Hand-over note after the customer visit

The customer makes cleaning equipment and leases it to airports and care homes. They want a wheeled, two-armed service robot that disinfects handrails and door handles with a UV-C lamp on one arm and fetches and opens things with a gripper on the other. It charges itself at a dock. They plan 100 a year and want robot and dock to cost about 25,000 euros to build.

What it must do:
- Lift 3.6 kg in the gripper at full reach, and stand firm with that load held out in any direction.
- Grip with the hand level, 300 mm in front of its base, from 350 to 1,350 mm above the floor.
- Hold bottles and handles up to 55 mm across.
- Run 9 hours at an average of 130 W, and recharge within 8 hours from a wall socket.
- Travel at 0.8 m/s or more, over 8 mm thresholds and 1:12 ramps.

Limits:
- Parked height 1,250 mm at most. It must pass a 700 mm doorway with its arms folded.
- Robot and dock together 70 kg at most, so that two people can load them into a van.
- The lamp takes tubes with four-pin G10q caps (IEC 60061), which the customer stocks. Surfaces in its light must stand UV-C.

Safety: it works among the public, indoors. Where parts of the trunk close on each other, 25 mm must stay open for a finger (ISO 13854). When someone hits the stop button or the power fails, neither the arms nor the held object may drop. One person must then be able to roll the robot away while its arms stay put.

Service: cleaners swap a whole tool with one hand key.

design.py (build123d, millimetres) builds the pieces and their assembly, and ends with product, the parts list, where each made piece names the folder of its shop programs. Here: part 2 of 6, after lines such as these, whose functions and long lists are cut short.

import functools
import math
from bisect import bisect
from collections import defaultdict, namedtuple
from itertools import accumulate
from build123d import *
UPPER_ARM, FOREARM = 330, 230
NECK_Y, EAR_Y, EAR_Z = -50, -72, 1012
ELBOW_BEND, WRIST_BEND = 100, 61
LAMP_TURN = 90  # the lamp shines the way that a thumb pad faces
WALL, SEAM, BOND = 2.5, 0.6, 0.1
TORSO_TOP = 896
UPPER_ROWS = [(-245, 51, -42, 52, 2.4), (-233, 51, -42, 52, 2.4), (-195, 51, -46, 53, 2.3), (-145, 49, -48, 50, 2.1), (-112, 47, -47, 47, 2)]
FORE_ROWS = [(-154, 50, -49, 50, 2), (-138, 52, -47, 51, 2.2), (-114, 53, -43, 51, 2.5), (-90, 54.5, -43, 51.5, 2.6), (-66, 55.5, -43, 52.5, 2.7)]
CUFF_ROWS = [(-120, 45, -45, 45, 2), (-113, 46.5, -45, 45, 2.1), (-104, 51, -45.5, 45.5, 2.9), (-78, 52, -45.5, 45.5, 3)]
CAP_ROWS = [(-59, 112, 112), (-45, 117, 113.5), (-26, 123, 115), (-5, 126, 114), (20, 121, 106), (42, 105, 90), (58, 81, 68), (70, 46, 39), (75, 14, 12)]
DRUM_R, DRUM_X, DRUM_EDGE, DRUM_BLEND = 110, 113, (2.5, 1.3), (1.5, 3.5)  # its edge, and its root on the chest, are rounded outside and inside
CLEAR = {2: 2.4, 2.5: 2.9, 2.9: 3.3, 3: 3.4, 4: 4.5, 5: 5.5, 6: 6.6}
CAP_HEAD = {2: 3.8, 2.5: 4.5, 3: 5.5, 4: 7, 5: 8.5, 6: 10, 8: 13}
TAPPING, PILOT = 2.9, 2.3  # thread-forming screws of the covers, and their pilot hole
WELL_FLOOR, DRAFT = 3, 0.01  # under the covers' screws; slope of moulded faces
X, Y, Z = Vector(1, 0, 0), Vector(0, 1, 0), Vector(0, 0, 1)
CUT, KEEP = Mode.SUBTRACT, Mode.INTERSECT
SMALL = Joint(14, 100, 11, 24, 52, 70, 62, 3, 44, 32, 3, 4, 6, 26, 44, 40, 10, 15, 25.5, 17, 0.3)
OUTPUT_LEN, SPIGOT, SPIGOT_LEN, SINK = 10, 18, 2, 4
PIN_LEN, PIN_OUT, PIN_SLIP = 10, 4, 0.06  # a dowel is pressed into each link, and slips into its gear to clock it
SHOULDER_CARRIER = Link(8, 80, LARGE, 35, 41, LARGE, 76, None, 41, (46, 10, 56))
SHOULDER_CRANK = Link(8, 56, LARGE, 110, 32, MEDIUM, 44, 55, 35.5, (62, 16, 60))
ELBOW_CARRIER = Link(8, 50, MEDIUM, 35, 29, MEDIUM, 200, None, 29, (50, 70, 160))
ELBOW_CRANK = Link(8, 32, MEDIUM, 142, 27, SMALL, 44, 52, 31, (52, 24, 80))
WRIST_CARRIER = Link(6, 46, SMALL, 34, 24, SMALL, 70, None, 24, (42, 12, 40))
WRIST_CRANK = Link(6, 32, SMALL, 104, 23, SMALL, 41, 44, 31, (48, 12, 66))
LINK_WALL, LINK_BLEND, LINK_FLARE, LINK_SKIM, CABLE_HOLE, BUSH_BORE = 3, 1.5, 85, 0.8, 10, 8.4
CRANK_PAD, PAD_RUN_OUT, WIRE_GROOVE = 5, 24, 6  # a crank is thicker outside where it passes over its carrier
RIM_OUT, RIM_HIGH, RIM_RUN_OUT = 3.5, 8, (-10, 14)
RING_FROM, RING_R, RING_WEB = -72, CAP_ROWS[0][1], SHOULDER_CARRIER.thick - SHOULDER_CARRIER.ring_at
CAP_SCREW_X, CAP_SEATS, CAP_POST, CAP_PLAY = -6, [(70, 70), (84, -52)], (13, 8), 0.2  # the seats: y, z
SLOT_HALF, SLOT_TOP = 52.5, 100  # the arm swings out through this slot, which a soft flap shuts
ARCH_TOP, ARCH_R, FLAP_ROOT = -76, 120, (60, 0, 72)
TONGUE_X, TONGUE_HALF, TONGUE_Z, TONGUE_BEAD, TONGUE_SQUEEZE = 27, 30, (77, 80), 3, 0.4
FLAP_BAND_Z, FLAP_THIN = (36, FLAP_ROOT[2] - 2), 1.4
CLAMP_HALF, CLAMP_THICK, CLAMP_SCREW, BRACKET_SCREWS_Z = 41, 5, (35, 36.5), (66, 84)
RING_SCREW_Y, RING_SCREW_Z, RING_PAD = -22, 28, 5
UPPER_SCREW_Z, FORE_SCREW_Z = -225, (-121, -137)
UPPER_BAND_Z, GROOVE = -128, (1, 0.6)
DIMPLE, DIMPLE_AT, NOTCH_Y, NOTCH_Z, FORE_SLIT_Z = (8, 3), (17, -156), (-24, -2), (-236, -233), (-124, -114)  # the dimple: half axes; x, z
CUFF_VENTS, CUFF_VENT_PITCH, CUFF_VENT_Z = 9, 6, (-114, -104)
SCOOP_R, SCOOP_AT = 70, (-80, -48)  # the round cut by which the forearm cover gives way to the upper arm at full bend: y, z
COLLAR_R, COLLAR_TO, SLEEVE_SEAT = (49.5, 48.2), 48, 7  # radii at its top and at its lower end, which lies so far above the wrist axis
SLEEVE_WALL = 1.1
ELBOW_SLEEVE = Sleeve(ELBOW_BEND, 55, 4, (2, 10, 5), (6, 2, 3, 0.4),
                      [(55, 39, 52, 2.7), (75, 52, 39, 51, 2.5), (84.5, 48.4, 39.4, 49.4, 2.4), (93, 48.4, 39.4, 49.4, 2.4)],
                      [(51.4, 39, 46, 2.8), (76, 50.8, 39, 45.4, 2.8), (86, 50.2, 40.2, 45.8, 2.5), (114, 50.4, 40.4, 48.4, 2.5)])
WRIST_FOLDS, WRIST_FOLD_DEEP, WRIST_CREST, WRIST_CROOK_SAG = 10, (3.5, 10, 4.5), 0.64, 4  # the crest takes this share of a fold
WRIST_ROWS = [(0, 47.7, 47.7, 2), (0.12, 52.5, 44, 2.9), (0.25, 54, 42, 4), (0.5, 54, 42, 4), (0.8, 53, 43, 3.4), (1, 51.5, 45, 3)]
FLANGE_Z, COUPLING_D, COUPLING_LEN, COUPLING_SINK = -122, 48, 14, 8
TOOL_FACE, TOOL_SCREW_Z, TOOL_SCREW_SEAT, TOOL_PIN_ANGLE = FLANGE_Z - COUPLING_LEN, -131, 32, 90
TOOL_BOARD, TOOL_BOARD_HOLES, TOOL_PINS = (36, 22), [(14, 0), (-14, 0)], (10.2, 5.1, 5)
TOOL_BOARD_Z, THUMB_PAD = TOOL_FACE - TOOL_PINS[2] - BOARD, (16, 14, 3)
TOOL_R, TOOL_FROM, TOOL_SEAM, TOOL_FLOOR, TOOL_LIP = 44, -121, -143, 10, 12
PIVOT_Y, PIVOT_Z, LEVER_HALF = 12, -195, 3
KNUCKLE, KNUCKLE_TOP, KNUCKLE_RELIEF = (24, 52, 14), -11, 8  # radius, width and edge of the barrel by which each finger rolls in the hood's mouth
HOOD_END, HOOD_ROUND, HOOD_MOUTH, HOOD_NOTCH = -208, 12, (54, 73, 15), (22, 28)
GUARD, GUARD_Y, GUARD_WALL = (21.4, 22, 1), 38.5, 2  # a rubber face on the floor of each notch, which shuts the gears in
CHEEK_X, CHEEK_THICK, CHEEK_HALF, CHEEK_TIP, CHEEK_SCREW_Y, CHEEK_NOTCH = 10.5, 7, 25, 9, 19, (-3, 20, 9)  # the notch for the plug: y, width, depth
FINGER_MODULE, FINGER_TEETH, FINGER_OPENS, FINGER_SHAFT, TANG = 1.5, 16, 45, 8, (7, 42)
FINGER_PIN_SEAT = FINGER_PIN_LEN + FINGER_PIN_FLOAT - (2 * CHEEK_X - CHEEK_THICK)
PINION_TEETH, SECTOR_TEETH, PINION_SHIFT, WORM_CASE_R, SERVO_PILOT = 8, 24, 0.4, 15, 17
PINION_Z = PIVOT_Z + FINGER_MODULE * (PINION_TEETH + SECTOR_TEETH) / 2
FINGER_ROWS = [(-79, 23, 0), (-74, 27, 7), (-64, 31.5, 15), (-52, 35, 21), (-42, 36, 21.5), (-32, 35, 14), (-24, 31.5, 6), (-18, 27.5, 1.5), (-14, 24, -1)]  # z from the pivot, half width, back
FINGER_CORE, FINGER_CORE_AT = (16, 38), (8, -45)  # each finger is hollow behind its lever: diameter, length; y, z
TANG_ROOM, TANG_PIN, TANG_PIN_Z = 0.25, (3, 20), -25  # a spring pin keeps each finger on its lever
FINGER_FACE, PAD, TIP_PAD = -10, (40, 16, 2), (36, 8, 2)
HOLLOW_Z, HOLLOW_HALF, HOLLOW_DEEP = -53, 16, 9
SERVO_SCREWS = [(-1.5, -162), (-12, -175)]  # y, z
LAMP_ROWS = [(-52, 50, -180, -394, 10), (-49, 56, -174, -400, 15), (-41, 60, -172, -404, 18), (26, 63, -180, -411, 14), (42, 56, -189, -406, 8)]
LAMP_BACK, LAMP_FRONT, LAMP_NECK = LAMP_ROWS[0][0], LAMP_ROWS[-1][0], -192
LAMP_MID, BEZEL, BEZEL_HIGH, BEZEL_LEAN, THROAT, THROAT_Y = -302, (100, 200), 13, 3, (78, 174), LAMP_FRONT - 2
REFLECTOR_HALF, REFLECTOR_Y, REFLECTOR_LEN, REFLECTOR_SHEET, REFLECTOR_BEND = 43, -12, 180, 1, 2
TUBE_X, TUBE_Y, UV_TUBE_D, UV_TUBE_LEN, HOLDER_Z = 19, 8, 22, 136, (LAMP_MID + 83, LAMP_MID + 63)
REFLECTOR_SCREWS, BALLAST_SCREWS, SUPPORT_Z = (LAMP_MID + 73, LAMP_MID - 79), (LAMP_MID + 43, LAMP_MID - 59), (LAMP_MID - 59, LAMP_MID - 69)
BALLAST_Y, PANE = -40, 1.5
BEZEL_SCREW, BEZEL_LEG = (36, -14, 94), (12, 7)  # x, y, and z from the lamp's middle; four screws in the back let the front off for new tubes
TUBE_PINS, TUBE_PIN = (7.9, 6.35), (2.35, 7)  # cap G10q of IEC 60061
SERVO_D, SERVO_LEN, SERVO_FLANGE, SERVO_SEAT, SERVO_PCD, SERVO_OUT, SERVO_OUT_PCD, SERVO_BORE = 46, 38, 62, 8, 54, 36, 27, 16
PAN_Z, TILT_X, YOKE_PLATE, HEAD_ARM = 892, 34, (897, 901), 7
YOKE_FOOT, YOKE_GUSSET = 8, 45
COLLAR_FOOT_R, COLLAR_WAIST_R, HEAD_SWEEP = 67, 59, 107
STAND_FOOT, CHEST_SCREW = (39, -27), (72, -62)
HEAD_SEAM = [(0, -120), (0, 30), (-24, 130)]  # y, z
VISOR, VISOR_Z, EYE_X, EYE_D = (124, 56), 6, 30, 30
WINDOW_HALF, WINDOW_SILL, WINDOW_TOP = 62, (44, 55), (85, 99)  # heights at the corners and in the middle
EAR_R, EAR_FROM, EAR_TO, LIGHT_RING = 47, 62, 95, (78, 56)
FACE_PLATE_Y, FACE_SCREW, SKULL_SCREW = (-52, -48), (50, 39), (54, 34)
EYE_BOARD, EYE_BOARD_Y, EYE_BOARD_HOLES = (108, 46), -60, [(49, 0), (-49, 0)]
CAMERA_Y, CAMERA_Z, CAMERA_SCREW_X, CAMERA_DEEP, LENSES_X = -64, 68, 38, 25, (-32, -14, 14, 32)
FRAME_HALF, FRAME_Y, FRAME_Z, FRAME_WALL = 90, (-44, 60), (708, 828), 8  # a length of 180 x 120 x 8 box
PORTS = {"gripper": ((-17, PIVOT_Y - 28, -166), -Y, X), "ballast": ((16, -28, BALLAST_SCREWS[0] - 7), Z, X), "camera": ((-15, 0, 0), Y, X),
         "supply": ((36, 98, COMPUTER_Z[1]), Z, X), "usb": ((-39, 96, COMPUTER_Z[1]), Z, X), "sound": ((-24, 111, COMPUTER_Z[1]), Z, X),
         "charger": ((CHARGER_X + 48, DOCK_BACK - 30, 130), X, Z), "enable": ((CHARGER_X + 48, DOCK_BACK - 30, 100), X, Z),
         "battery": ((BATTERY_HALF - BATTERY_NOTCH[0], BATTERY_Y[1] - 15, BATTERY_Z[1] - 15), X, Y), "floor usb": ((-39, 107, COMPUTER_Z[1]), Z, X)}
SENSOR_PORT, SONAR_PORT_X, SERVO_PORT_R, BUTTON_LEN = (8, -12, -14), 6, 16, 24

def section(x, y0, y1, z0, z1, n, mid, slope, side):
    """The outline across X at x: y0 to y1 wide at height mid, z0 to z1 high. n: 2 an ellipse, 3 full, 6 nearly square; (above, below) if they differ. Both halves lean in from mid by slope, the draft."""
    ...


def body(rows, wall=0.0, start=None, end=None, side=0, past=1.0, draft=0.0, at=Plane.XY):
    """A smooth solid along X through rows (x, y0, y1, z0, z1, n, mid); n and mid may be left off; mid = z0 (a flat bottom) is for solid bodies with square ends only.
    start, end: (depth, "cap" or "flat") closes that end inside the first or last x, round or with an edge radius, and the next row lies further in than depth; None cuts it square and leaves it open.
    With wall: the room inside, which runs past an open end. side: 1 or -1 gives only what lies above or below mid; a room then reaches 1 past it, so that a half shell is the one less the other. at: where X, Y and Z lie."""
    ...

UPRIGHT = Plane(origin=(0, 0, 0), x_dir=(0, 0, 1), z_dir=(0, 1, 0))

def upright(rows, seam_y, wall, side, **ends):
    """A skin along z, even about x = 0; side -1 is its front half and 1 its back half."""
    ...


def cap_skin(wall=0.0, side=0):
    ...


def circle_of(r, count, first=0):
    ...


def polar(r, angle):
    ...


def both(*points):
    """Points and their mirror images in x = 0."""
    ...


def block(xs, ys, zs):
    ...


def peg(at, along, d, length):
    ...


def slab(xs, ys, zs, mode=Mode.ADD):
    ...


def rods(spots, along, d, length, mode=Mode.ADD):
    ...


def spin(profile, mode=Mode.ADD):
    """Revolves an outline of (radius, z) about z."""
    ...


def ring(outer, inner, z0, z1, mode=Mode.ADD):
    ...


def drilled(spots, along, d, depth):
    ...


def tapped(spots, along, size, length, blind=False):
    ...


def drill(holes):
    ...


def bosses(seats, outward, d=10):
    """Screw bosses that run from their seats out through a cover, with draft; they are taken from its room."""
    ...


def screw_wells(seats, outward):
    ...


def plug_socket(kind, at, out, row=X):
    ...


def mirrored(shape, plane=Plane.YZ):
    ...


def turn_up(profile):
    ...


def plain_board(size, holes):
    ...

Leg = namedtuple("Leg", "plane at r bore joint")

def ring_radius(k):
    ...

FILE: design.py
def legs(k):
    """A link's foot and back."""
    hub, hoop = Leg(Plane.XY, k.hub_at, k.hub_r, SPIGOT, k.hub), Leg(Plane((0, 0, 0), x_dir=Z, z_dir=X), k.ring_at, ring_radius(k), k.ring.housing, k.ring)
    return (hoop, hub) if k.cable_at else (hub, hoop)


def leg_outline(k, at, r, inset=0):
    """Along x from the corner: as wide as the back, then widening straight into a round end. With inset, the room inside such a wall."""
    start, heel, r = (k.thick + LINK_SKIM) * bool(inset), Vector(max(k.thick + 3, at - LINK_FLARE), k.wide / 2 - inset), r - inset
    way = heel - Vector(at, 0)
    x, y = polar(r, math.degrees(math.atan2(way.Y, way.X) - math.acos(r / way.length)))
    with BuildSketch(mode=Mode.PRIVATE) as leg:
        with BuildLine():
            Polyline((at + x, y), heel, (start, heel.Y), (start, -heel.Y), (heel.X, -heel.Y), (at + x, -y))
            ThreePointArc((at + x, y), (at + r, 0), (at + x, -y))
        make_face()
        if inset:
            fillet(leg.vertices().group_by(Axis.X)[0], LINK_BLEND + 0.5)
    return leg.sketch


def link_room(k):
    foot, back = legs(k)
    with BuildPart(mode=Mode.PRIVATE) as room:
        extrude(foot.plane.offset(k.thick) * leg_outline(k, foot.at, k.shell_r, LINK_WALL), back.at + back.r + 40, dir=foot.plane.z_dir)
        fillet(room.faces().sort_by(Axis((0, 0, 0), foot.plane.z_dir))[0].edges(), LINK_BLEND)
    return room.part


def link_rim(k, seat_d):
    back, top, (full, end) = legs(k)[1], k.thick + RIM_HIGH, (k.ring_at + z for z in RIM_RUN_OUT)
    with BuildPart(mode=Mode.PRIVATE) as rim:
        extrude(back.plane * leg_outline(k, back.at, back.r), top, dir=X)
        with BuildSketch(Plane.XZ):
            Polygon((0, 0), (top, 0), (top, full), (k.thick, end), (0, end), align=None)
        extrude(amount=seat_d, both=True, mode=KEEP)
        slab((0, top), (-seat_d / 2, seat_d / 2), (back.at, end), CUT)
    return rim.part


def pad_recesses(k):
    """Room in a crank's pad for the wires, their bush and the screws' heads."""
    hole = k.hub_at - k.cable_at
    return [block((hole, k.hub_at), (-WIRE_GROOVE / 2, WIRE_GROOVE / 2), (0, -CRANK_PAD)), peg((hole, 0, 0), -Z, CABLE_HOLE + 3, CRANK_PAD), peg((k.hub_at, 0, 0), -Z, SPIGOT + 2, CRANK_PAD),
            *(peg((k.hub_at + x, y, 0), -Z, CAP_HEAD[k.hub.out_screw] + 1.5, CRANK_PAD) for x, y in k.hub.bolts)]


def hub_holes(k):
    holes = drilled([(k.hub_at + x, y, 0) for x, y in k.hub.bolts], Z, CLEAR[k.hub.out_screw], k.thick)
    holes += drilled([(k.hub_at + k.hub.pin[0], 0, k.thick)], -Z, k.hub.out_screw, k.thick + CRANK_PAD * bool(k.cable_at))
    if k is SHOULDER_CARRIER:
        holes += tapped([(k.hub_at - RING_SCREW_Y, s * RING_SCREW_Z, 0) for s in (1, -1)], Z, 3, k.thick)
    return holes + (drilled([(k.hub_at - k.cable_at, 0, 0)], Z, CABLE_HOLE, k.thick + LINK_SKIM) if k.cable_at else [])


def bush_seat(k):
    return drilled([(k.hub_at - k.cable_at, 0, k.thick)], Z, CABLE_HOLE + 3, LINK_SKIM) if k.cable_at else []


def ring_holes(k):
    return tapped([(0, y, k.ring_at + z) for y, z in k.ring.mounts], X, k.ring.screw, k.thick, blind=bool(k.cable_at))


def cover_seats(k, s):
    """Where the covers bear on a link's edge, on the side s of y."""
    mid, half = k.thick / 2, s * k.wide / 2
    return {SHOULDER_CRANK: [(mid, s * ring_radius(k), k.ring_at)] if s < 0 else [],
            ELBOW_CARRIER: [(k.hub_at, s * k.hub_r, mid), (mid, half, k.ring_at - UPPER_ARM - UPPER_SCREW_Z)],
            ELBOW_CRANK: [(k.hub_at + z, half, mid) for z in FORE_SCREW_Z],
            WRIST_CARRIER: [(k.hub_at, s * k.hub_r, mid)],
            WRIST_CRANK: [(mid, s * ring_radius(k), k.ring_at)]}.get(k, [])


def edge_holes(k):
    return [h for s in (1, -1) for h in tapped(cover_seats(k, s), Y * -s, 3, 6, blind=True)]


def link_place(k):
    """A link in the frame of its limb, whose origin lies on the cross axis."""
    if k.cable_at:
        return Plane((k.ring_at, 0, -k.hub_at), x_dir=Z, z_dir=-X).location
    return Pos(k.hub_at, 0, k.ring_at) * Rot(0, 180, 0)


def limb_seats(k, s, drop=0):
    return [(Pos(0, 0, -drop) * link_place(k) * Pos(p)).position for p in cover_seats(k, s)]


def link_body(k):
    (foot, back), (reach, low, high) = legs(k), k.shell
    across, along, seat_d = foot.plane.x_dir, back.plane.x_dir, back.joint.flange + 3
    side_view = lambda *points: Face(Wire.make_polygon([across * u + along * v for u, v in points]))
    with BuildPart() as casting:
        extrude(foot.plane * leg_outline(k, foot.at, k.shell_r), high, dir=along)
        extrude(side_view((0, 0), (reach, 0), (reach, low), (k.thick, high), (0, high)), 50, both=True, mode=KEEP)
        if k is SHOULDER_CARRIER:
            add(link_rim(k, seat_d))
        rods([along * back.at], across, seat_d, reach, CUT)
        extrude(foot.plane * leg_outline(k, foot.at, foot.r), k.thick, dir=along)
        extrude(back.plane * leg_outline(k, back.at, back.r), k.thick, dir=across)
        add(link_room(k), mode=CUT)
        if k.cable_at:
            full = back.at - k.cable_at
            extrude(leg_outline(k, back.at, back.r), CRANK_PAD, dir=-Z)
            extrude(side_view((0, 0), (0, full - PAD_RUN_OUT), (-CRANK_PAD, full), (-CRANK_PAD, 0)), 50, both=True, mode=CUT)
            add(pad_recesses(k), mode=CUT)
    return casting.part


def make_link(k):
    with BuildPart() as link:
        add(link_body(k))
        for leg in legs(k):
            rods([leg.plane.x_dir * leg.at], leg.plane.z_dir, leg.bore, k.thick, CUT)
        drill(hub_holes(k) + ring_holes(k) + edge_holes(k) + bush_seat(k))
    return link.part


def make_shoulder_carrier():
    return make_link(SHOULDER_CARRIER)


def make_shoulder_crank():
    return make_link(SHOULDER_CRANK)


def make_elbow_carrier():
    return make_link(ELBOW_CARRIER)


def make_elbow_crank():
    return make_link(ELBOW_CRANK)


def make_wrist_carrier():
    return make_link(WRIST_CARRIER)


def make_wrist_crank():
    return make_link(WRIST_CRANK)


def cable_bush(wall):
    r = CABLE_HOLE / 2
    with BuildPart() as bush:
        ring(CABLE_HOLE + 2, BUSH_BORE, -0.6, 0)
        ring(CABLE_HOLE, BUSH_BORE, 0, wall + 1)
        spin([(r, wall), (r + 0.3, wall), (r + 0.3, wall + 0.3), (r, wall + 1)])
    return bush.part


# ---------------------------------------------------------------- Arm covers


def swing_slot(shrink=0.0):
    with BuildSketch(Plane.YZ.offset(-100), mode=Mode.PRIVATE) as slot:
        with Locations((0, SLOT_TOP - 200)):
            SlotOverall(400 - 2 * shrink, 2 * (SLOT_HALF - shrink), rotation=90)
    return Solid.extrude(slot.sketch.face(), X * 200) - block((-110, 0), (-80, 80), (-85, 200))


def cap_seats(s):
    return [(CAP_SCREW_X, s * y, z) for y, z in CAP_SEATS]


def post_feet(x):
    return [(x, y - math.copysign(CAP_POST[0] / 2 - CAP_PLAY, y), z) for s in (1, -1) for _, y, z in cap_seats(s)]


def make_cap_post():
    foot, (wide, thick) = RING_WEB + WALL, CAP_POST
    with BuildPart() as post:
        slab((foot, CAP_SCREW_X + 5), (-wide / 2, wide / 2), (-thick / 2, thick / 2))
        rods([(CAP_SCREW_X, wide / 2, 0)], -Y, PILOT, wide, CUT)
        rods([(foot, 0, 0)], X, PILOT, 13, CUT)
    return post.part


def make_shoulder_ring():
    k, web, rim, spigot = SHOULDER_CARRIER, RING_WEB, CAP_ROWS[0][0] - SEAM, RING_R - WALL - 0.3
    flare = lambda wall, to: Solid.make_cone(DRUM_R - wall, RING_R - wall, to - RING_FROM, Plane((RING_FROM, 0, 0), z_dir=X))  # from the torso's drum into the cap
    with BuildPart() as hoop:
        add(flare(0, rim))
        rods([(rim, 0, 0)], X, 2 * spigot, 4)  # takes a knock on the cap off the posts
        add(flare(WALL, rim - 2), mode=CUT)
        rods([(RING_FROM, 0, 0)], X, 2 * (spigot - 1.8), 20, CUT)
        rods([(web, 0, 0)], X, 2 * DRUM_R, WALL)
        slab((web, web + RING_PAD), (-50, 50), (-60, 60))
        rods(post_feet(web) + bracket_feet(web), X, CLEAR[TAPPING], WALL, CUT)
        rods([(web, 0, 0)], X, k.hub.out_pcd + 11, RING_PAD, CUT)
        slab((web, web + RING_PAD), (k.hub_at - k.shell[0] - 1, k.hub_at + 1), (-ring_radius(k) - 1, ring_radius(k) + 1), CUT)
        slab((web, web + RING_PAD), (-k.hub_r - 3, 0), (-8, 8), CUT)  # the wires' tie
        rods([(web, RING_SCREW_Y, s * RING_SCREW_Z) for s in (1, -1)], X, CLEAR[3], RING_PAD, CUT)
        add(swing_slot(), mode=CUT)
    return hoop.part


@functools.cache
def make_shoulder_cap_a():
    with BuildPart() as cap:
        add(cap_skin(0, 1))
        add(cap_skin(WALL, 1) - bosses(cap_seats(1), Y), mode=CUT)
        add(swing_slot(), mode=CUT)
        screw_wells(cap_seats(1), Y)
    return cap.part


def make_shoulder_cap_b():
    return mirrored(make_shoulder_cap_a(), Plane.XZ)


def flap_field():
    return swing_slot(BOND) - block((-110, 8), (-80, 80), (-400, 0)) - peg((0, 0, ARCH_TOP - ARCH_R), X, 2 * ARCH_R, 100)


def flap_room():
    """What lies behind the flap: the cap's room, deeper in the thin band, less the tongue and its bead."""
    across, (low, top) = (-TONGUE_HALF, TONGUE_HALF), TONGUE_Z
    tongue = block((TONGUE_X, 70), across, TONGUE_Z) + block((TONGUE_X - TONGUE_BEAD, TONGUE_X), across, (low, top + TONGUE_BEAD / 2))
    return cap_skin(WALL) + (cap_skin(FLAP_THIN) & block((30, 80), (-60, 60), FLAP_BAND_Z)) - tongue


def make_shoulder_flap():
    with BuildPart() as flap:
        add(cap_skin() & flap_field())
        add(flap_room(), mode=CUT)
    return flap.part


def clamp_spots(z):
    return [(CLAMP_SCREW[0], s * CLAMP_SCREW[1], z) for s in (1, -1)]


def bracket_feet(x):
    return [(x, y, z) for _, y, _ in clamp_spots(0) for z in BRACKET_SCREWS_Z]


def make_flap_bracket():
    foot, top, (low, high) = RING_WEB + WALL, TONGUE_Z[0], BRACKET_SCREWS_Z
    with BuildPart() as bracket:
        slab((TONGUE_X - TONGUE_BEAD, 70), (-CLAMP_HALF, CLAMP_HALF), (FLAP_ROOT[2] + 1, top))
        add(cap_skin(WALL + SEAM), mode=KEEP)
        with BuildSketch(*(Plane.XZ.offset(y) for _, y, _ in clamp_spots(0))):
            Polygon((foot, low - 5), (CLAMP_SCREW[0] + 6, top - 9), (CLAMP_SCREW[0] + 6, top), (0, top), (foot + 14, high + 5), (foot, high + 5), align=None)
        extrude(amount=CLAMP_HALF - CLAMP_SCREW[1], both=True)
        rods(bracket_feet(foot), X, PILOT, 13, CUT)
        rods(clamp_spots(top), -Z, PILOT, 12, CUT)
    return bracket.part


def make_flap_clamp():
    low = TONGUE_Z[0]
    with BuildPart() as bar:
        slab((TONGUE_X, 70), (-CLAMP_HALF, CLAMP_HALF), (low, TONGUE_Z[1] + CLAMP_THICK))
        add(cap_skin(WALL + SEAM), mode=KEEP)
        slab((0, 70), (-TONGUE_HALF - 1, TONGUE_HALF + 1), (low, TONGUE_Z[1] - TONGUE_SQUEEZE), CUT)
        rods(clamp_spots(low), Z, CLEAR[TAPPING], 10, CUT)
    return bar.part


def make_shoulder_boot():
    k, seats = SHOULDER_CRANK, limb_seats(SHOULDER_CRANK, -1)
    ribs = [(47.5 - 1.3 * n - inset, 5 * n - k.hub_at - 1) for n in range(1, 8) for inset in (0.6, 0)][:-1]  # they slope the way that the flap's edge slides
    with BuildPart() as boot:
        spin([(ring_radius(k), -k.hub_at - 1), (47.5, -k.hub_at - 1), *ribs, (36, ribs[-1][1]), (ring_radius(k), k.thick + 2 - k.hub_at)])
        slab((-38, 38), (-60, 2 - k.shell_r), (-120, 0), KEEP)
        screw_wells(seats, -Y)
    return boot.part


def limb_cover(rows, k, s, drop=0, dimple=0):
    """Half a cover; its bosses bear on the edge of the link."""
    seats, middle = limb_seats(k, s, drop), (-GROOVE[0] / 2, GROOVE[0] / 2)
    with BuildPart() as cover:
        add(upright(rows, 0, 0, s))
        add(upright(rows, 0, WALL, s) - bosses(seats, Y * s), mode=CUT)
        screw_wells(seats, Y * s)
        if drop:
            rods([(0, 0, k.ring_at - drop)], Z, k.hub.housing + 2, 6, CUT)
            seams = block((-60, 60), (-60, 60), (UPPER_BAND_Z, UPPER_BAND_Z + GROOVE[0])) + block(middle, (-60, 0), (-drop, 0))
            add(seams - upright(rows, 0, GROOVE[1], s), mode=CUT)
        if dimple:
            with BuildSketch(Plane.XZ.offset(20), mode=Mode.PRIVATE) as oval:
                with Locations((dimple * DIMPLE_AT[0], DIMPLE_AT[1])):
                    Ellipse(*DIMPLE)
            for recess in (extrude(oval.sketch, 40, mode=Mode.PRIVATE), block((20, 60), NOTCH_Y, NOTCH_Z)):
                add(recess - upright(rows, 0, 2 * GROOVE[1], s), mode=CUT)
        if rows is FORE_ROWS and s < 0:
            add(block(middle, (-60, -20), FORE_SLIT_Z) - upright(rows, 0, 2 * GROOVE[1], s), mode=CUT)
            rods([(-60, *SCOOP_AT)], X, 2 * SCOOP_R, 120, CUT)
    return cover.part


def make_left_upper_arm_front():
    return limb_cover(UPPER_ROWS, ELBOW_CARRIER, -1, UPPER_ARM, -1)


def make_right_upper_arm_front():
    return mirrored(limb_cover(UPPER_ROWS, ELBOW_CARRIER, -1, UPPER_ARM, 1))


@functools.cache
def make_left_upper_arm_back():
    return limb_cover(UPPER_ROWS, ELBOW_CARRIER, 1, UPPER_ARM)


def make_right_upper_arm_back():
    return mirrored(make_left_upper_arm_back())


@functools.cache
def make_left_forearm_front():
    return limb_cover(FORE_ROWS, ELBOW_CRANK, -1)


def make_right_forearm_front():
    return mirrored(make_left_forearm_front())


@functools.cache
def make_left_forearm_back():
    return limb_cover(FORE_ROWS, ELBOW_CRANK, 1)


def make_right_forearm_back():
    return mirrored(make_left_forearm_back())


def make_wrist_collar():
    k, seat, top = WRIST_CARRIER, WRIST_ROWS[0][1] - SLEEVE_WALL - BOND, FOREARM + FORE_ROWS[0][0] - SEAM
    inner, low, foot, clear = seat - 1.8, COLLAR_TO - SLEEVE_SEAT, k.ring_at - 8, SMALL.housing / 2 + 1
    with BuildPart() as collar:
        spin([(inner, low), (seat, low), (seat, COLLAR_TO), (COLLAR_R[1], COLLAR_TO), (COLLAR_R[0], top), (COLLAR_R[0] - WALL, top), (inner, COLLAR_TO)])
        for s in (1, -1):  # two legs reach in to the carrier
            with BuildSketch(Plane.YZ):
                outline = ((k.hub_r, foot), (seat + 1, foot), (seat + 1, k.ring_at + 2), (clear, k.ring_at + 2), (clear, k.ring_at), (k.hub_r, k.ring_at))
                Polygon(*[(s * y, z) for y, z in outline[::s]], align=None)
            extrude(amount=6, both=True)
            rods(limb_seats(k, s), Y * s, CLEAR[3], WELL_FLOOR, CUT)
            rods([p + Y * (s * WELL_FLOOR) for p in limb_seats(k, s)], Y * s, 6.4, 25, CUT)
    return collar.part


def make_cuff():
    k, top, (_, half, deep, full) = WRIST_CRANK, CUFF_ROWS[-1][0], WRIST_ROWS[-1]
    spigot = lambda under: Face(UPRIGHT * section(top - WALL, under - half, half - under, under - deep, deep - under, full, 0, 0, 0))
    with BuildPart() as cuff:
        add(upright(CUFF_ROWS, 0, 0, 0))
        add(upright(CUFF_ROWS, 0, WALL, 0) - block((-60, 60), (-60, 60), (top - WALL, 0)) - [boss for s in (1, -1) for boss in bosses(limb_seats(k, s), Y * s)], mode=CUT)
        extrude(spigot(SLEEVE_WALL + BOND), WALL + SLEEVE_SEAT, dir=Z)
        extrude(spigot(SLEEVE_WALL + BOND + 1.8), WALL + SLEEVE_SEAT, dir=Z, mode=CUT)
        for s in (1, -1):
            screw_wells(limb_seats(k, s), Y * s)
            add([Rot(0, 0, CUFF_VENT_PITCH * (n - (CUFF_VENTS - 1) / 2)) * block((s * 40, s * 60), (-0.7, 0.7), CUFF_VENT_Z) for n in range(CUFF_VENTS)], mode=CUT)
    return cuff.part


def elbow_sleeve_skin(wall, v=ELBOW_SLEEVE):
    """The folded faces of the sleeve that lie wall under its outside, and its two rims. The upper limb lies along +z, and the bend is toward -y.
    From the top down, each fold is a crest and then a trough; round the outside of the bend, both run out into ribs."""
    tangent = v.crook * math.tan(math.radians(v.bend / 2))

    def hoop(turn, along, half, inner, outer, full, phase=None, mid=None):
        at = Pos(0, -v.crook, tangent) * Rot(-turn, 0, 0) * Pos(0, v.crook, 0) * UPRIGHT.location
        rise, flank = (0, 0) if phase is None else ((0, -1), (1, 0), (0, 1), (-1, 0))[phase % 4]
        rib = rise if mid is None else abs(rise)
        wide, front, rear = (size + out * deep / 2 - wall for size, deep, out in zip((half, inner, outer), v.deep, (rib, rise, rib)))
        shift = 0.8 * flank * wall
        lean = Pos(X=shift) if turn in (0, v.bend) else Pos(Z=rear) * Rot(0, -math.degrees(shift / (front + rear)), 0) * Pos(Z=-rear)
        return at * lean * section(along, -wide, wide, -front, rear, full, mid or 0, 0, 0)

    def fanned(phase):
        share = phase / v.folds / 4
        half, inner, outer, full = (a + (b - a) * share + swell * math.sin(math.pi * share) for a, b, swell in zip(v.upper[0], v.lower[0], v.swell))
        a = math.radians(v.bend * min(share, 1 - share))
        reach, aside = v.crook * math.cos(a) + tangent * math.sin(a), tangent * math.cos(a) - v.crook * math.sin(a)
        far = (v.crook + outer) / math.cos(a) if (v.crook + outer) * math.tan(a) < tangent else reach + math.sqrt(outer ** 2 - aside ** 2)
        return hoop(v.bend * share, 0, half, inner, far - v.crook, full, phase, (far - v.crook - outer) / 2)

    def straight(limb, turn, way):
        rows, spans = [(tangent, *limb[0]), *limb[1:]], []
        at = lambda row, phase: hoop(turn, way * (row[0] - tangent), *row[1:], phase)
        for first, last in zip(rows, rows[1:-1]):
            hoops = [at([a + (b - a) * n / 4 for a, b in zip(first, last)], -way * n) for n in range(5)]
            spans += [hoops[:3], hoops[2:]]
        return spans + [[at(rows[-2], 0), at(rows[-1], None)]]

    upper, lower = straight(v.upper, 0, 1), straight(v.lower, v.bend, -1)
    fan = [[fanned(phase + n) for n in range(3)] for phase in range(0, 4 * v.folds, 2)]
    return [f for span in upper + fan + lower for f in Shell.make_loft(span).faces()], (upper[-1][-1], lower[-1][-1])


def wrist_sleeve_skin(wall):
    """As that of the elbow. Each hoop spans from a point on the inside of the bend to the like point on its outside."""
    bent = lambda angle, y, z: Vector(0, y, z).rotate(Axis.X, -angle)
    top, low, first, last, knuckle = COLLAR_TO - SLEEVE_SEAT, CUFF_ROWS[-1][0] + SLEEVE_SEAT, WRIST_ROWS[0][2], WRIST_ROWS[-1][2], min(row[2] for row in WRIST_ROWS)
    outside = Edge.make_spline([bent(0, first, top), *(bent(WRIST_BEND * n / 2, knuckle, 0) for n in range(3)), bent(WRIST_BEND, (knuckle + last) / 2, low / 2), bent(WRIST_BEND, last, low)])
    start, end = bent(0, -first, top), bent(WRIST_BEND, -last, low)
    inside = Edge.make_three_point_arc(start, (start + end) / 2 + bent(WRIST_BEND / 2, WRIST_CROOK_SAG, 0), end)

    def hoop(folds, rise=0, flank=0, past=0):
        share = folds / WRIST_FOLDS
        a, b = next((a, b) for a, b in zip(WRIST_ROWS, WRIST_ROWS[1:]) if share <= b[0])
        _, half, deep, full = (u + (v - u) * (share - a[0]) / (b[0] - a[0]) for u, v in zip(a, b))
        side, crook, back = (rise * depth / 2 - wall for depth in WRIST_FOLD_DEEP)
        up = X.cross(outside @ share - inside @ share).normalized()
        near, far = (path @ share + up * (past + slant * flank * wall) for path, slant in ((inside, 0.8), (outside, 0.45)))
        span = (far - near).length
        return Plane(far, x_dir=X.cross(far - near), z_dir=far - near) * section(0, -half - side, half + side, -span - crook, back, full, -deep, 0, 0)

    steps = ((0, 0, 1), (WRIST_CREST / 2, 1, 0), (WRIST_CREST, 0, -1), ((1 + WRIST_CREST) / 2, -1, 0))
    hoops = [hoop(n + part, rise, -flank) for n in range(WRIST_FOLDS) for part, rise, flank in steps] + [hoop(WRIST_FOLDS, 0, -1)]
    rims = hoop(0, past=SLEEVE_SEAT), hoop(WRIST_FOLDS, past=-SLEEVE_SEAT)
    spans = [[rims[0], hoops[0]], *(hoops[n:n + 3] for n in range(0, 4 * WRIST_FOLDS, 2)), [hoops[-1], rims[1]]]
    return [f for span in spans for f in Shell.make_loft(span).faces()], rims


def sleeve_solid(skin, wall=0.0):
    faces, rims = skin(wall)
    return Solid(Shell(faces + [Face(rim) for rim in rims])).fix()


def make_sleeve(skin):
    (outside, rims), (inside, mouths) = skin(0), skin(SLEEVE_WALL)
    with BuildPart() as sleeve:
        add(Solid(Shell(outside + inside + [Face(rim, [mouth]) for rim, mouth in zip(rims, mouths)])).fix(), clean=False)
    return sleeve.part


def make_elbow_sleeve():
    return make_sleeve(elbow_sleeve_skin)


def make_wrist_sleeve():
    return make_sleeve(wrist_sleeve_skin)


# ---------------------------------------------------------------- Hands


def coupling_profile():
    return ([(COUPLING_D / 2 - 1, TOOL_FACE), (COUPLING_D / 2, TOOL_FACE + 1), (COUPLING_D / 2, FLANGE_Z)],
            [(SPIGOT / 2 + 1.4, TOOL_FACE), (SPIGOT / 2 + 1, TOOL_FACE + 0.4), (SPIGOT / 2 + 1, TOOL_FACE + 3), (SPIGOT / 2, TOOL_FACE + 3), (SPIGOT / 2, FLANGE_Z)])


def tool_pin_spot():
    return Vector(*polar(SMALL.pin[0], TOOL_PIN_ANGLE), TOOL_FACE)


def coupling_holes():
    """Those in its face, their counterbores, and those in its rim."""
    bolts = [(*p, TOOL_FACE) for p in SMALL.bolts]
    return (drilled([tool_pin_spot()], Z, 3, COUPLING_LEN) + drilled(bolts, Z, CLEAR[3], COUPLING_LEN), drilled(bolts, Z, 6, COUPLING_SINK),
            [h for s in (1, -1) for h in tapped([(s * COUPLING_D / 2, 0, TOOL_SCREW_Z)], X * -s, 4, 10, blind=True)])


def make_tool_coupling():
    with BuildPart() as flange:
        turn_up(coupling_profile())
        drill(sum(coupling_holes(), []))
    return flange.part


def make_tool_contact_pads():
    with BuildPart() as pads:
        rods([(0, 0, TOOL_FACE)], Z, SPIGOT + 1.9, 3)
        chamfer(pads.edges().sort_by(Axis.Z)[-1], 0.4)
    return pads.part


def make_tool_contact_pins():
    with BuildPart() as pins:  # the eight sprung pins are drawn pressed in
        Box(*TOOL_PINS[:2], TOOL_PINS[2] - 1, align=(Align.CENTER, Align.CENTER, Align.MIN))
        rods([place.position for place in GridLocations(2.54, 2.54, 4, 2)], Z, 1, TOOL_PINS[2])
    return pins.part

def make_tool_board():
    return plain_board(TOOL_BOARD, TOOL_BOARD_HOLES)


def dowel(d, length):
    with BuildPart() as pin:
        rods([(0, 0, 0)], Z, d, length)
        chamfer(pin.edges().filter_by(GeomType.CIRCLE), 0.5)
    return pin.part


def lip_seats(turn=0):
    return [(out * (TOOL_R - WALL - 0.2) + Z * (TOOL_SEAM - TOOL_LIP / 2), out) for out in map(Vector, circle_of(1, 2, turn))]


@functools.cache
def make_lamp_base():
    """It plugs over the coupling as a finished tool, and two screws under the thumb pads hold it."""
    floor, lip, socket_r = TOOL_FACE - TOOL_FLOOR, TOOL_R - WALL - 0.2, COUPLING_D / 2 + 0.15
    with BuildPart() as base:
        spin([(TOOL_R, TOOL_FROM), (TOOL_R - WALL, TOOL_FROM), (TOOL_R - WALL, floor + 5), (socket_r + 4, floor + 5), (socket_r + 4, FLANGE_Z - 0.5), (socket_r + 0.8, FLANGE_Z - 0.5),
              (socket_r, FLANGE_Z - 1.3), (socket_r, TOOL_FACE), (0, TOOL_FACE), (0, floor), (lip - 6, floor), (lip - 6, TOOL_SEAM - TOOL_LIP),
              (lip - 0.8, TOOL_SEAM - TOOL_LIP), (lip, TOOL_SEAM - TOOL_LIP + 0.8), (lip, TOOL_SEAM), (TOOL_R, TOOL_SEAM)])
        for s in (1, -1):
            slab((s * (socket_r + 2), s * (TOOL_R - 2)), (-10, 10), (floor + 4, FLANGE_Z - 0.5))
            rods([(0, 0, TOOL_SCREW_Z)], X * s, 4.2, TOOL_R, CUT)
            rods([(s * TOOL_SCREW_SEAT, 0, TOOL_SCREW_Z)], X * s, 8, TOOL_R, CUT)
            with BuildSketch(Plane((s * (TOOL_R - 2), 0, TOOL_SCREW_Z), x_dir=Y, z_dir=X * s)):
                RectangleRounded(THUMB_PAD[0] + SEAM, THUMB_PAD[1] + SEAM, 2.3)
            extrude(amount=3, mode=CUT)
        with Locations((0, 0, TOOL_BOARD_Z)):
            Box(TOOL_BOARD[0] + 0.6, TOOL_BOARD[1] + 0.6, 8, align=(Align.CENTER, Align.CENTER, Align.MIN), mode=CUT)
        slab((-5.3, 5.3), (-10.5, 4), (floor, TOOL_BOARD_Z), CUT)  # the board's socket
        rods([(*p, floor) for p in TOOL_BOARD_HOLES], -Z, 8, 6)
        rods([(*p, TOOL_BOARD_Z) for p in TOOL_BOARD_HOLES], -Z, PILOT, 10, CUT)
        rods([tool_pin_spot()], -Z, 3.3, PIN_OUT + 0.5, CUT)
        for at, out in lip_seats():
            rods([at], -out, PILOT, 8, CUT)
    return base.part


def make_thumb_pad():
    with BuildPart() as pad:
        with BuildSketch():
            RectangleRounded(*THUMB_PAD[:2], 2)
        extrude(amount=THUMB_PAD[2])
        spin([(2.3, 0), (4.3, 0), (4.25, -4), (3.6, -5), (2.4, -5)])  # its soft stem is squeezed into the screw's well
    return pad.part


def neck_screw_holes(turn=0):
    for at, out in lip_seats(turn):
        rods([at], out, CLEAR[TAPPING], 5, CUT)
        rods([Vector(at) + out * 1.8], out, 6.2, 5, CUT)


def cheek_screw_spots(z):
    return both(*[(CHEEK_X - CHEEK_THICK / 2, s * CHEEK_SCREW_Y, z) for s in (1, -1)])


def make_gripper_base():
    with BuildPart() as base:
        add(make_lamp_base())
        rods(cheek_screw_spots(TOOL_FACE), -Z, CLEAR[3] + 0.2, TOOL_FLOOR, CUT)
        rods(cheek_screw_spots(TOOL_FACE), -Z, 6.4, SINK, CUT)
    return base.part


def cheek_holes(servo):
    """Those in the face, and those in the top edge. The fingers' pins are pressed into the servo's cheek, and slip into blind seats in the other."""
    pivots = drilled([(0, s * PIVOT_Y, PIVOT_Z) for s in (1, -1)], X, FINGER_SHAFT + 0.2 * (not servo), CHEEK_THICK if servo else FINGER_PIN_SEAT)
    pinion = drilled([(0, PIVOT_Y, PINION_Z)], X, SERVO_PILOT, CHEEK_THICK)
    screws = drilled([(0, *p) for p in SERVO_SCREWS if servo], X, CLEAR[3], CHEEK_THICK)
    return pivots + pinion + screws, tapped([(CHEEK_THICK / 2, s * CHEEK_SCREW_Y, TOOL_FACE - TOOL_FLOOR) for s in (1, -1)], -Z, 3, 7, blind=True)


def make_cheek(servo):
    top, (y, wide, deep) = TOOL_FACE - TOOL_FLOOR, CHEEK_NOTCH
    edge = [(PIVOT_Y + CHEEK_TIP - 1.5, PIVOT_Z - CHEEK_TIP), (CHEEK_HALF, PINION_Z - 4), (CHEEK_HALF, top)]
    with BuildPart() as cheek:
        with BuildSketch(Plane.YZ) as outline:
            Polygon(*edge, (y + wide / 2, top), (y + wide / 2, top - deep), (y - wide / 2, top - deep), (y - wide / 2, top), *[(-u, v) for u, v in edge[::-1]], align=None)
            fillet(outline.vertices().group_by(Axis.Y)[2], 5)
            fillet(outline.vertices().group_by(Axis.Y)[0], CHEEK_TIP)
        extrude(amount=CHEEK_THICK)
        drill(sum(cheek_holes(servo), []))
    return cheek.part


def make_servo_cheek():
    return make_cheek(True)


def make_outer_cheek():
    return make_cheek(False)


def make_gripper_hood():
    top, half = TOOL_SEAM - SEAM, HOOD_NOTCH[0] / 2 + GUARD_WALL
    core = peg((0, 0, HOOD_END + 1), Z, 2 * (TOOL_R - 1), top - HOOD_END)
    core = core.fillet(HOOD_ROUND - 1, core.edges().sort_by(Axis.Z)[:1])
    with BuildPart() as hood:
        with BuildSketch(Plane.XZ):
            for wall, mode in ((0, Mode.ADD), (WALL, CUT)):
                with Locations((0, top)):
                    RectangleRounded(2 * (TOOL_R - wall), 2 * (top - HOOD_END - wall), HOOD_ROUND - wall, mode=mode)
            with Locations((0, top)):
                Rectangle(TOOL_R, top - HOOD_END, align=(Align.MIN, Align.MAX), mode=KEEP)
        revolve(axis=Axis.Z)
        with BuildSketch(Plane.XY.offset(HOOD_END)):
            RectangleRounded(*HOOD_MOUTH)
        extrude(amount=HOOD_ROUND, mode=CUT)
        for s in (1, -1):
            add(core & block((-half, half), (s * (GUARD_Y - GUARD_WALL), s * TOOL_R), (HOOD_END, HOOD_END + HOOD_NOTCH[1] + GUARD_WALL)))
            with BuildSketch(Plane((0, s * GUARD_Y, HOOD_END), x_dir=X, z_dir=Y * s)):
                RectangleRounded(HOOD_NOTCH[0], 2 * HOOD_NOTCH[1], 3)
            extrude(amount=TOOL_R - GUARD_Y + 1, mode=CUT)
        neck_screw_holes()
    return hood.part


def servo_holes():
    return tapped([(-CHEEK_X, *p) for p in SERVO_SCREWS], -X, 3, 6)


def make_gripper_servo():
    """The worm wheel lies round the shaft, the worm under it in line with the motor, and the driver above the motor."""
    with BuildPart() as case:
        slab((-35, -CHEEK_X), (PIVOT_Y - 28, PIVOT_Y + WORM_CASE_R), (PINION_Z + WORM_CASE_R, PIVOT_Z - 4))
        slab((-35, -CHEEK_X), (-PIVOT_Y - WORM_CASE_R, 0), (PINION_Z - 6, PIVOT_Z - 4))
        fillet([edge for edge in case.edges().filter_by(Axis.Z).group_by(Axis.X)[0] if abs(edge.center().Y) > 20], 12)
        rods([(-CHEEK_X, PIVOT_Y, PINION_Z)], X, SERVO_PILOT - 0.1, 5)
        rods([(0, PIVOT_Y, PINION_Z)], -X, FINGER_SHAFT + 0.2, CHEEK_X + 10.2, CUT)
        drill(servo_holes())
        plug_socket("JST GH 4", *PORTS["gripper"])
    return case.part


def make_gripper_servo_shaft():
    with BuildPart() as shaft:
        rods([(-CHEEK_X - 10, 0, 0)], X, FINGER_SHAFT, 2 * CHEEK_X + 10)
        with BuildSketch(Plane.YZ):
            Circle(root_radius(PINION_TEETH, PINION_SHIFT))
            add([tooth(n * 360 / PINION_TEETH, PINION_TEETH, PINION_SHIFT) for n in range(PINION_TEETH)])
        extrude(amount=LEVER_HALF, both=True)
    return shaft.part


def root_radius(teeth, shift=0.0):
    return FINGER_MODULE * (teeth / 2 - 1.25 + shift)


def tooth(turn, teeth, shift=0.0):
    """One involute tooth of the gripper's gears."""
    pitch_r, tip_r = FINGER_MODULE * teeth / 2, FINGER_MODULE * (teeth / 2 + 0.9 + shift)
    base_r, involute = pitch_r * math.cos(math.radians(20)), lambda a: math.tan(a) - a
    half = (math.pi / 2 - 0.1 + 2 * shift * math.tan(math.radians(20))) / teeth + involute(math.radians(20))
    radii = (base_r, 0.6 * base_r + 0.4 * tip_r, tip_r)
    a, b = ([Vector(*polar(r, turn + s * math.degrees(half - involute(math.acos(base_r / r))))) for r in radii] for s in (1, -1))
    roots = [Vector(*polar(root_radius(teeth, shift) - 0.5, turn + s * math.degrees(half))) for s in (1, -1)]
    lines = [Edge.make_line(p, q) for p, q in ((a[2], b[2]), (b[0], roots[1]), (roots[1], roots[0]), (roots[0], a[0]))]
    return Face(Wire([Edge.make_three_point_arc(*a), Edge.make_three_point_arc(*b), *lines]))


def lever_outline(driven):
    step, root, hub = 360 / SECTOR_TEETH, root_radius(SECTOR_TEETH, -PINION_SHIFT), root_radius(FINGER_TEETH)
    with BuildSketch(mode=Mode.PRIVATE) as lever:
        if driven:
            Polygon((0, 0), polar(2 * root, 90 - 4 * step), polar(2 * root, 90 + 0.8 * step), align=None)
            Circle(root, mode=KEEP)
            add([tooth(90 + (0.5 - n) * step, SECTOR_TEETH, -PINION_SHIFT) for n in range(5)])
        Circle(hub)
        Rectangle(*TANG, align=(Align.CENTER, Align.MAX))
        fillet([v for v in lever.vertices() if abs(Vector(v).length - hub) < 0.01 and abs(v.Y) > 1], 0.6)
        add([tooth(180 + (1 + driven / 2 - n) * 360 / FINGER_TEETH, FINGER_TEETH) for n in range(6 - driven)])
        Circle(FINGER_SHAFT / 2 + 0.1, mode=CUT)
    return lever.sketch


def lever_holes():
    return drilled([(0, TANG_PIN_Z, 0)], Z, TANG_PIN[0] + 0.2, 2 * LEVER_HALF)


def make_lever(driven):
    with BuildPart() as lever:
        extrude(lever_outline(driven), 2 * LEVER_HALF, dir=Z)
        drill(lever_holes())
    return lever.part


def make_driven_finger_lever():
    return make_lever(True)


def make_geared_finger_lever():
    return make_lever(False)


def make_finger():
    rows, half = [(z, -w, w, FINGER_FACE, back, 2.6, FINGER_FACE) for z, w, back in FINGER_ROWS], TANG[0] / 2 + TANG_ROOM
    r, wide, edge = KNUCKLE
    barrel = peg((-wide / 2, 0, 0), X, 2 * r, wide)
    with BuildPart() as finger:
        add(body(rows, at=UPRIGHT))
        add(barrel.fillet(edge, barrel.edges().filter_by(GeomType.CIRCLE)) & block((-wide, wide), (FINGER_FACE, wide), (KNUCKLE_TOP, -wide)))
        rods([(-wide, KNUCKLE_RELIEF, KNUCKLE_TOP)], X, KNUCKLE_RELIEF, 2 * wide, CUT)  # it passes the servo's corner
        for back, low in ((half, -TANG[1] - TANG_ROOM), (KNUCKLE_RELIEF, KNUCKLE_TOP - KNUCKLE_RELIEF / 2 - 1)):  # the lever's slot and its lead-in
            slab((-LEVER_HALF - TANG_ROOM, LEVER_HALF + TANG_ROOM), (-half, back), (0, low), CUT)
        rods([(-40, 0, TANG_PIN_Z)], X, TANG_PIN[0], 80, CUT)
        rods([(-FINGER_CORE[1] / 2, *FINGER_CORE_AT)], X, *FINGER_CORE, CUT)
        with BuildSketch(Plane.YZ):
            Polygon((FINGER_FACE, HOLLOW_Z + HOLLOW_HALF), (FINGER_FACE, HOLLOW_Z - HOLLOW_HALF), (FINGER_FACE + HOLLOW_DEEP, HOLLOW_Z), align=None)
        extrude(amount=40, both=True, mode=CUT)
    return finger.part


def rubber_pad(size, corner):
    with BuildPart() as pad:
        with BuildSketch():
            RectangleRounded(*size[:2], corner)
        extrude(amount=size[2])
    return pad.part


def make_finger_pad():
    return rubber_pad(PAD, 3)


def make_fingertip_pad():
    return rubber_pad(TIP_PAD, 3)


def make_notch_guard():
    return rubber_pad(GUARD, 3)


def lamp_window(size, y, grow=0.0):
    with BuildSketch(Plane((0, y, LAMP_MID), x_dir=X, z_dir=Y), mode=Mode.PRIVATE) as window:
        RectangleRounded(size[0] + 2 * grow, size[1] + 2 * grow, 8 + grow)
    return window.sketch


def lamp_skin(wall):
    with BuildPart(mode=Mode.PRIVATE) as case:
        for y, half, near, far, corner in LAMP_ROWS:
            inward = wall * {LAMP_BACK: 1, LAMP_FRONT: -1}.get(y, -math.copysign(0.3, y))
            with BuildSketch(Plane((0, y + inward, (near + far) / 2), x_dir=X, z_dir=Y)):
                RectangleRounded(2 * (half - wall), near - far - 2 * wall, corner - wall)
        loft(ruled=True)
    return case.part


def bezel_seats():
    x, y, z = BEZEL_SCREW
    return both((x, y, LAMP_MID + z), (x, y, LAMP_MID - z))


def make_lamp_box():
    neck = lambda wall: [(0, TOOL_SEAM - SEAM), (TOOL_R - wall, TOOL_SEAM - SEAM), (TOOL_R - wall, TOOL_SEAM - 2 * TOOL_LIP), (LAMP_FRONT - 1 - wall, LAMP_NECK), (0, LAMP_NECK)]
    with BuildPart() as box:
        add(lamp_skin(0))
        spin(neck(0))
        add(lamp_skin(WALL) - bosses(bezel_seats(), -Y), mode=CUT)
        screw_wells(bezel_seats(), -Y)
        spin(neck(WALL), CUT)
        extrude(lamp_window(BEZEL, LAMP_FRONT - 6, SEAM / 2 - 2), 8, mode=CUT)
        for zs, top in ((REFLECTOR_SCREWS, REFLECTOR_Y), (BALLAST_SCREWS, BALLAST_Y)):
            rods([(0, top, z) for z in zs], -Y, 10, top - LAMP_BACK - 1)
            rods([(0, top, z) for z in zs], -Y, PILOT, min(top - LAMP_BACK - 1.6, 14), CUT)
        neck_screw_holes(LAMP_TURN)
    return box.part


def make_lamp_bezel():
    rim = LAMP_FRONT + BEZEL_HIGH
    with BuildPart() as bezel:
        loft([lamp_window(BEZEL, LAMP_FRONT), lamp_window(BEZEL, rim, -BEZEL_LEAN)])
        extrude(lamp_window(BEZEL, THROAT_Y, -2), LAMP_FRONT - THROAT_Y)
        with Locations(bezel_seats()):
            Box(BEZEL_LEG[0], LAMP_FRONT - BEZEL_SCREW[1], BEZEL_LEG[1], align=(Align.CENTER, Align.MIN, Align.CENTER))
        rods(bezel_seats(), Y, PILOT, 12, CUT)
        loft([lamp_window(THROAT, THROAT_Y), lamp_window(BEZEL, rim, -BEZEL_LEAN - 2)], mode=CUT)
    return bezel.part


def channel(half, floor, top, sheet, radius):
    """The section of a bent U that is open toward +y."""
    with BuildSketch(mode=Mode.PRIVATE) as u:
        for inset, mode in ((0, Mode.ADD), (sheet, CUT)):
            with Locations((0, top)):
                RectangleRounded(2 * (half - inset), 2 * (top - floor - inset), radius + sheet - inset, mode=mode)
        with Locations((0, top)):
            Rectangle(3 * half, 2 * (top - floor), align=(Align.CENTER, Align.MIN), mode=CUT)
    return u.sketch


def make_reflector():
    with BuildPart() as trough:
        extrude(Pos(0, 0, LAMP_MID) * channel(REFLECTOR_HALF, REFLECTOR_Y, THROAT_Y - PANE - 1, REFLECTOR_SHEET, REFLECTOR_BEND), REFLECTOR_LEN / 2, both=True)
        rods([(0, REFLECTOR_Y, z) for z in REFLECTOR_SCREWS], Y, CLEAR[3], REFLECTOR_SHEET, CUT)
    return trough.part


def tube_pins(at):
    return [Vector(at) + place.position for place in GridLocations(*TUBE_PINS, 2, 2).local_locations]


def make_lamp_holder():
    floor = REFLECTOR_Y + REFLECTOR_SHEET
    with BuildPart() as holder:
        slab((-36, 36), (floor, floor + 5), HOLDER_Z)
        rods(both((TUBE_X, TUBE_Y, HOLDER_Z[0])), -Z, 30, HOLDER_Z[0] - HOLDER_Z[1])
        rods(both((TUBE_X, TUBE_Y, HOLDER_Z[1])), Z, UV_TUBE_D, 8, CUT)
        for at in both((TUBE_X, TUBE_Y, HOLDER_Z[1] + 8)):
            rods(tube_pins(at), Z, TUBE_PIN[0], TUBE_PIN[1] + 1, CUT)
        rods([(0, floor, REFLECTOR_SCREWS[0])], Y, CLEAR[3], 5, CUT)
    return holder.part


def make_tube_support():
    floor, (top, low) = REFLECTOR_Y + REFLECTOR_SHEET, SUPPORT_Z
    with BuildPart() as support:
        slab((-36, 36), (floor, TUBE_Y + 15), SUPPORT_Z)
        slab((-8, 8), (floor, floor + 5), (low, REFLECTOR_SCREWS[1] - 5))
        rods(both((TUBE_X, TUBE_Y, top)), -Z, UV_TUBE_D + 0.3, 6.5, CUT)
        rods([(0, floor, REFLECTOR_SCREWS[1])], Y, CLEAR[3], 5, CUT)
    return support.part


def make_lamp_pane():
    with BuildPart() as pane:
        extrude(lamp_window(THROAT, THROAT_Y, 2), -PANE)
    return pane.part


def make_uv_tube():
    with BuildPart() as tube:
        rods([(0, 0, 0)], -Z, UV_TUBE_D, UV_TUBE_LEN)
        fillet(tube.edges().sort_by(Axis.Z)[0], 8)
        rods(tube_pins((0, 0, 0)), Z, *TUBE_PIN)
    return tube.part


def make_lamp_ballast():
    a, b = BALLAST_SCREWS
    with BuildPart() as ballast:
        slab((-32, 32), (BALLAST_Y, BALLAST_Y + 2), (a + 6, b - 6))
        slab((-32, 32), (BALLAST_Y, BALLAST_Y + 22), (a - 7, b + 7))
        rods([(0, BALLAST_Y, z) for z in BALLAST_SCREWS], Y, CLEAR[3], 2, CUT)
        plug_socket("JST GH 4", *PORTS["ballast"])
    return ballast.part


# ---------------------------------------------------------------- Neck and head


def horn_holes():
    return tapped([(*p, 0) for p in circle_of(SERVO_OUT_PCD / 2, 4, 45)], Z, 3, 8)


def make_neck_servo():
    with BuildPart() as case:
        ring(SERVO_D, SERVO_BORE, 4, SERVO_LEN)
        ring(SERVO_FLANGE, SERVO_BORE, 4, SERVO_SEAT)
        rods([(0, 0, 0)], Z, SERVO_OUT + 0.4, 12.2, CUT)
        rods([(*p, 0) for p in circle_of(SERVO_PCD / 2, 4, 45)], Z, CLEAR[3], SERVO_SEAT, CUT)
        for s in (1, -1):
            plug_socket("JST PH 4", (0, s * SERVO_PORT_R, SERVO_LEN), Z)
    return case.part


def make_neck_servo_horn():
    with BuildPart() as horn:
        ring(SERVO_OUT, SERVO_BORE, 0, 12)
        drill(horn_holes())
    return horn.part


def make_neck_stand():
    low, top, (x, y) = FRAME_Z[1], PAN_Z - SERVO_SEAT, CHEST_SCREW
    with BuildPart() as stand:
        rods([(0, NECK_Y, low)], Z, 66, top - low)
        slab((-STAND_FOOT[0] - 7, STAND_FOOT[0] + 7), (STAND_FOOT[1] - 12, STAND_FOOT[1] + 7), (low, low + 6))
        slab((-x, x), (y - 5, y + 5), (top - 14, top - 2))
        rods(both((x, y, top - 10)), Z, 10, torso_roof(y - 5) - WALL - top + 10)
        rods([(0, NECK_Y, low)], Z, 58, top - 10 - low, CUT)
        rods([(0, NECK_Y, low)], Z, SERVO_D + 0.4, top - low, CUT)
        slab((-20, 20), (NECK_Y, 0), (low, top - 18), CUT)  # way for the cables
        rods([(u, NECK_Y + v, top) for u, v in circle_of(SERVO_PCD / 2, 4, 45)] + both((x, y, TORSO_TOP - WALL)), -Z, PILOT, 12, CUT)
        rods(both((*STAND_FOOT, low)), Z, CLEAR[4], 6, CUT)
    return stand.part


def make_neck_yoke():
    seat = TILT_X - SERVO_SEAT
    with BuildPart() as yoke:
        rods([(0, NECK_Y, PAN_Z)], Z, SERVO_OUT + 2, YOKE_PLATE[0] - PAN_Z)
        rods([(0, NECK_Y, YOKE_PLATE[0])], Z, 2 * COLLAR_WAIST_R - 6, YOKE_PLATE[1] - YOKE_PLATE[0])
        with BuildSketch(Plane.YZ.offset(seat)):
            Polygon((NECK_Y + 6, YOKE_PLATE[1]), (NECK_Y + 34, YOKE_PLATE[1]), (NECK_Y + 8, EAR_Z), (NECK_Y - 30, EAR_Z), align=None)
            with Locations((EAR_Y, EAR_Z)):
                Circle(SERVO_FLANGE / 2 + 1)
        extrude(amount=-12)
        slab((-seat, seat), (NECK_Y - 17, NECK_Y + 32), (YOKE_PLATE[1], YOKE_PLATE[1] + YOKE_FOOT))
        with BuildSketch(Plane.XZ.offset(-NECK_Y - 23)):
            Polygon((-seat, YOKE_PLATE[1] + YOKE_FOOT), (seat - 12, YOKE_PLATE[1] + YOKE_FOOT), (seat - 12, YOKE_PLATE[1] + YOKE_GUSSET), align=None)
        extrude(amount=9)
        rods([(u, NECK_Y + v, YOKE_PLATE[1]) for u, v in circle_of(SERVO_OUT_PCD / 2, 4, 45)], Z, 6.4, YOKE_FOOT, CUT)
        rods([(seat, EAR_Y, EAR_Z)], -X, SERVO_D + 0.4, 12, CUT)
        rods([(seat, EAR_Y + u, EAR_Z + v) for u, v in circle_of(SERVO_PCD / 2, 4, 45)], -X, PILOT, 12, CUT)
        rods([(0, NECK_Y, PAN_Z)], Z, SERVO_BORE, 10 + YOKE_FOOT, CUT)
        rods([(u, NECK_Y + v, PAN_Z) for u, v in circle_of(SERVO_OUT_PCD / 2, 4, 45)], Z, CLEAR[3], 10, CUT)
    return yoke.part


def make_neck_collar():
    low, inner = YOKE_PLATE[0], COLLAR_WAIST_R - 3 + BOND
    with BuildPart() as collar:
        with BuildSketch(Plane.XZ.offset(-NECK_Y)):
            with BuildLine():
                Polyline((COLLAR_WAIST_R, low + 22), (COLLAR_WAIST_R, low + 42), (inner, low + 42), (inner, low), (COLLAR_FOOT_R, low), (COLLAR_FOOT_R, low + 1.5))
                TangentArc((COLLAR_WAIST_R, low + 22), (COLLAR_FOOT_R, low + 1.5), tangent=(0, -1))
            make_face()
        revolve(axis=Axis((0, NECK_Y, 0), Z))
        with Locations((0, EAR_Y, EAR_Z)):
            Sphere(HEAD_SWEEP, mode=CUT)
    return collar.part


def eye_board_spots(y):
    return [(x, y, VISOR_Z + z) for x, z in EYE_BOARD_HOLES]


def make_head_frame():
    front, back = FACE_PLATE_Y
    with BuildPart() as frame:
        slab((-EAR_FROM, EAR_FROM), FACE_PLATE_Y, (-24, 48))
        slab((-48, 48), FACE_PLATE_Y, (48, CAMERA_Z + 12))
        for x, d, bore in ((TILT_X, 42, SERVO_BORE), (EAR_FROM - HEAD_ARM, 54, 36), (-EAR_FROM, 54, 36)):
            slab((x, x + HEAD_ARM), (back, 0), (-14, 14))
            rods([(x, 0, 0)], X, d, HEAD_ARM)
            rods([(x, 0, 0)], X, bore, HEAD_ARM, CUT)
        for s in (1, -1):
            slab((s * (SKULL_SCREW[0] - 5), s * EAR_FROM), (SKULL_SCREW[1] - 13, SKULL_SCREW[1]), (-5, 5))
        rods(eye_board_spots(EYE_BOARD_Y), Y, 7, front - EYE_BOARD_Y)
        rods(both((CAMERA_SCREW_X, CAMERA_Y, CAMERA_Z)), Y, 12, front - CAMERA_Y)
        slab((-31, 31), FACE_PLATE_Y, (-16, 28), CUT)  # the eye board's plugs
        slab((-26, -4), FACE_PLATE_Y, (CAMERA_Z - 7, CAMERA_Z + 7), CUT)  # the camera's plug
        rods(eye_board_spots(EYE_BOARD_Y), Y, PILOT, 12, CUT)
        rods(both((*SKULL_SCREW, 0)), -Y, PILOT, 13, CUT)
        rods(both((FACE_SCREW[0], back, FACE_SCREW[1]), (CAMERA_SCREW_X, back, CAMERA_Z)), -Y, CLEAR[3], back - CAMERA_Y, CUT)
        rods([(TILT_X, *p) for p in circle_of(SERVO_OUT_PCD / 2, 4, 45)], X, CLEAR[3], HEAD_ARM, CUT)
    return frame.part


def visor_field(grow=0.0):
    with BuildSketch(Plane.XZ.offset(54), mode=Mode.PRIVATE) as field:
        with Locations((0, VISOR_Z)):
            SlotOverall(VISOR[0] + 2 * grow, VISOR[1] + 2 * grow)
    return Solid.extrude(field.sketch.face(), Y * -70)


def window_field(grow=0.0):
    w = WINDOW_HALF + grow
    with BuildSketch(Plane.XZ.offset(54), mode=Mode.PRIVATE) as field:
        with BuildLine():
            sill = ThreePointArc((-w, WINDOW_SILL[0] - grow), (0, WINDOW_SILL[1] - grow), (w, WINDOW_SILL[0] - grow))
            brow = ThreePointArc((4 - w, WINDOW_TOP[0] + grow), (0, WINDOW_TOP[1] + grow), (w - 4, WINDOW_TOP[0] + grow))
            Line(sill @ 0, brow @ 0)
            Line(sill @ 1, brow @ 1)
        make_face()
        fillet(field.vertices(), 4 + grow)
    return extrude(field.sketch, 70, dir=-Y, taper=-0.7, mode=Mode.PRIVATE)


def head_openings(side):
    """Takes away the other half, and opens the ears and the neck's slot."""
    seam = [(0, y + side * SEAM / 2, z) for y, z in HEAD_SEAM]
    extrude(Face(Wire.make_polygon([*seam, (0, -150 * side, HEAD_SEAM[-1][1]), (0, -150 * side, HEAD_SEAM[0][1])])), 100, both=True, mode=CUT)
    rods([(EAR_FROM, 0, 0), (-EAR_FROM - 40, 0, 0)], X, 2 * EAR_R + SEAM, 40, CUT)
    slab((-30, 30), (-47, 110), (-110, -49), CUT)
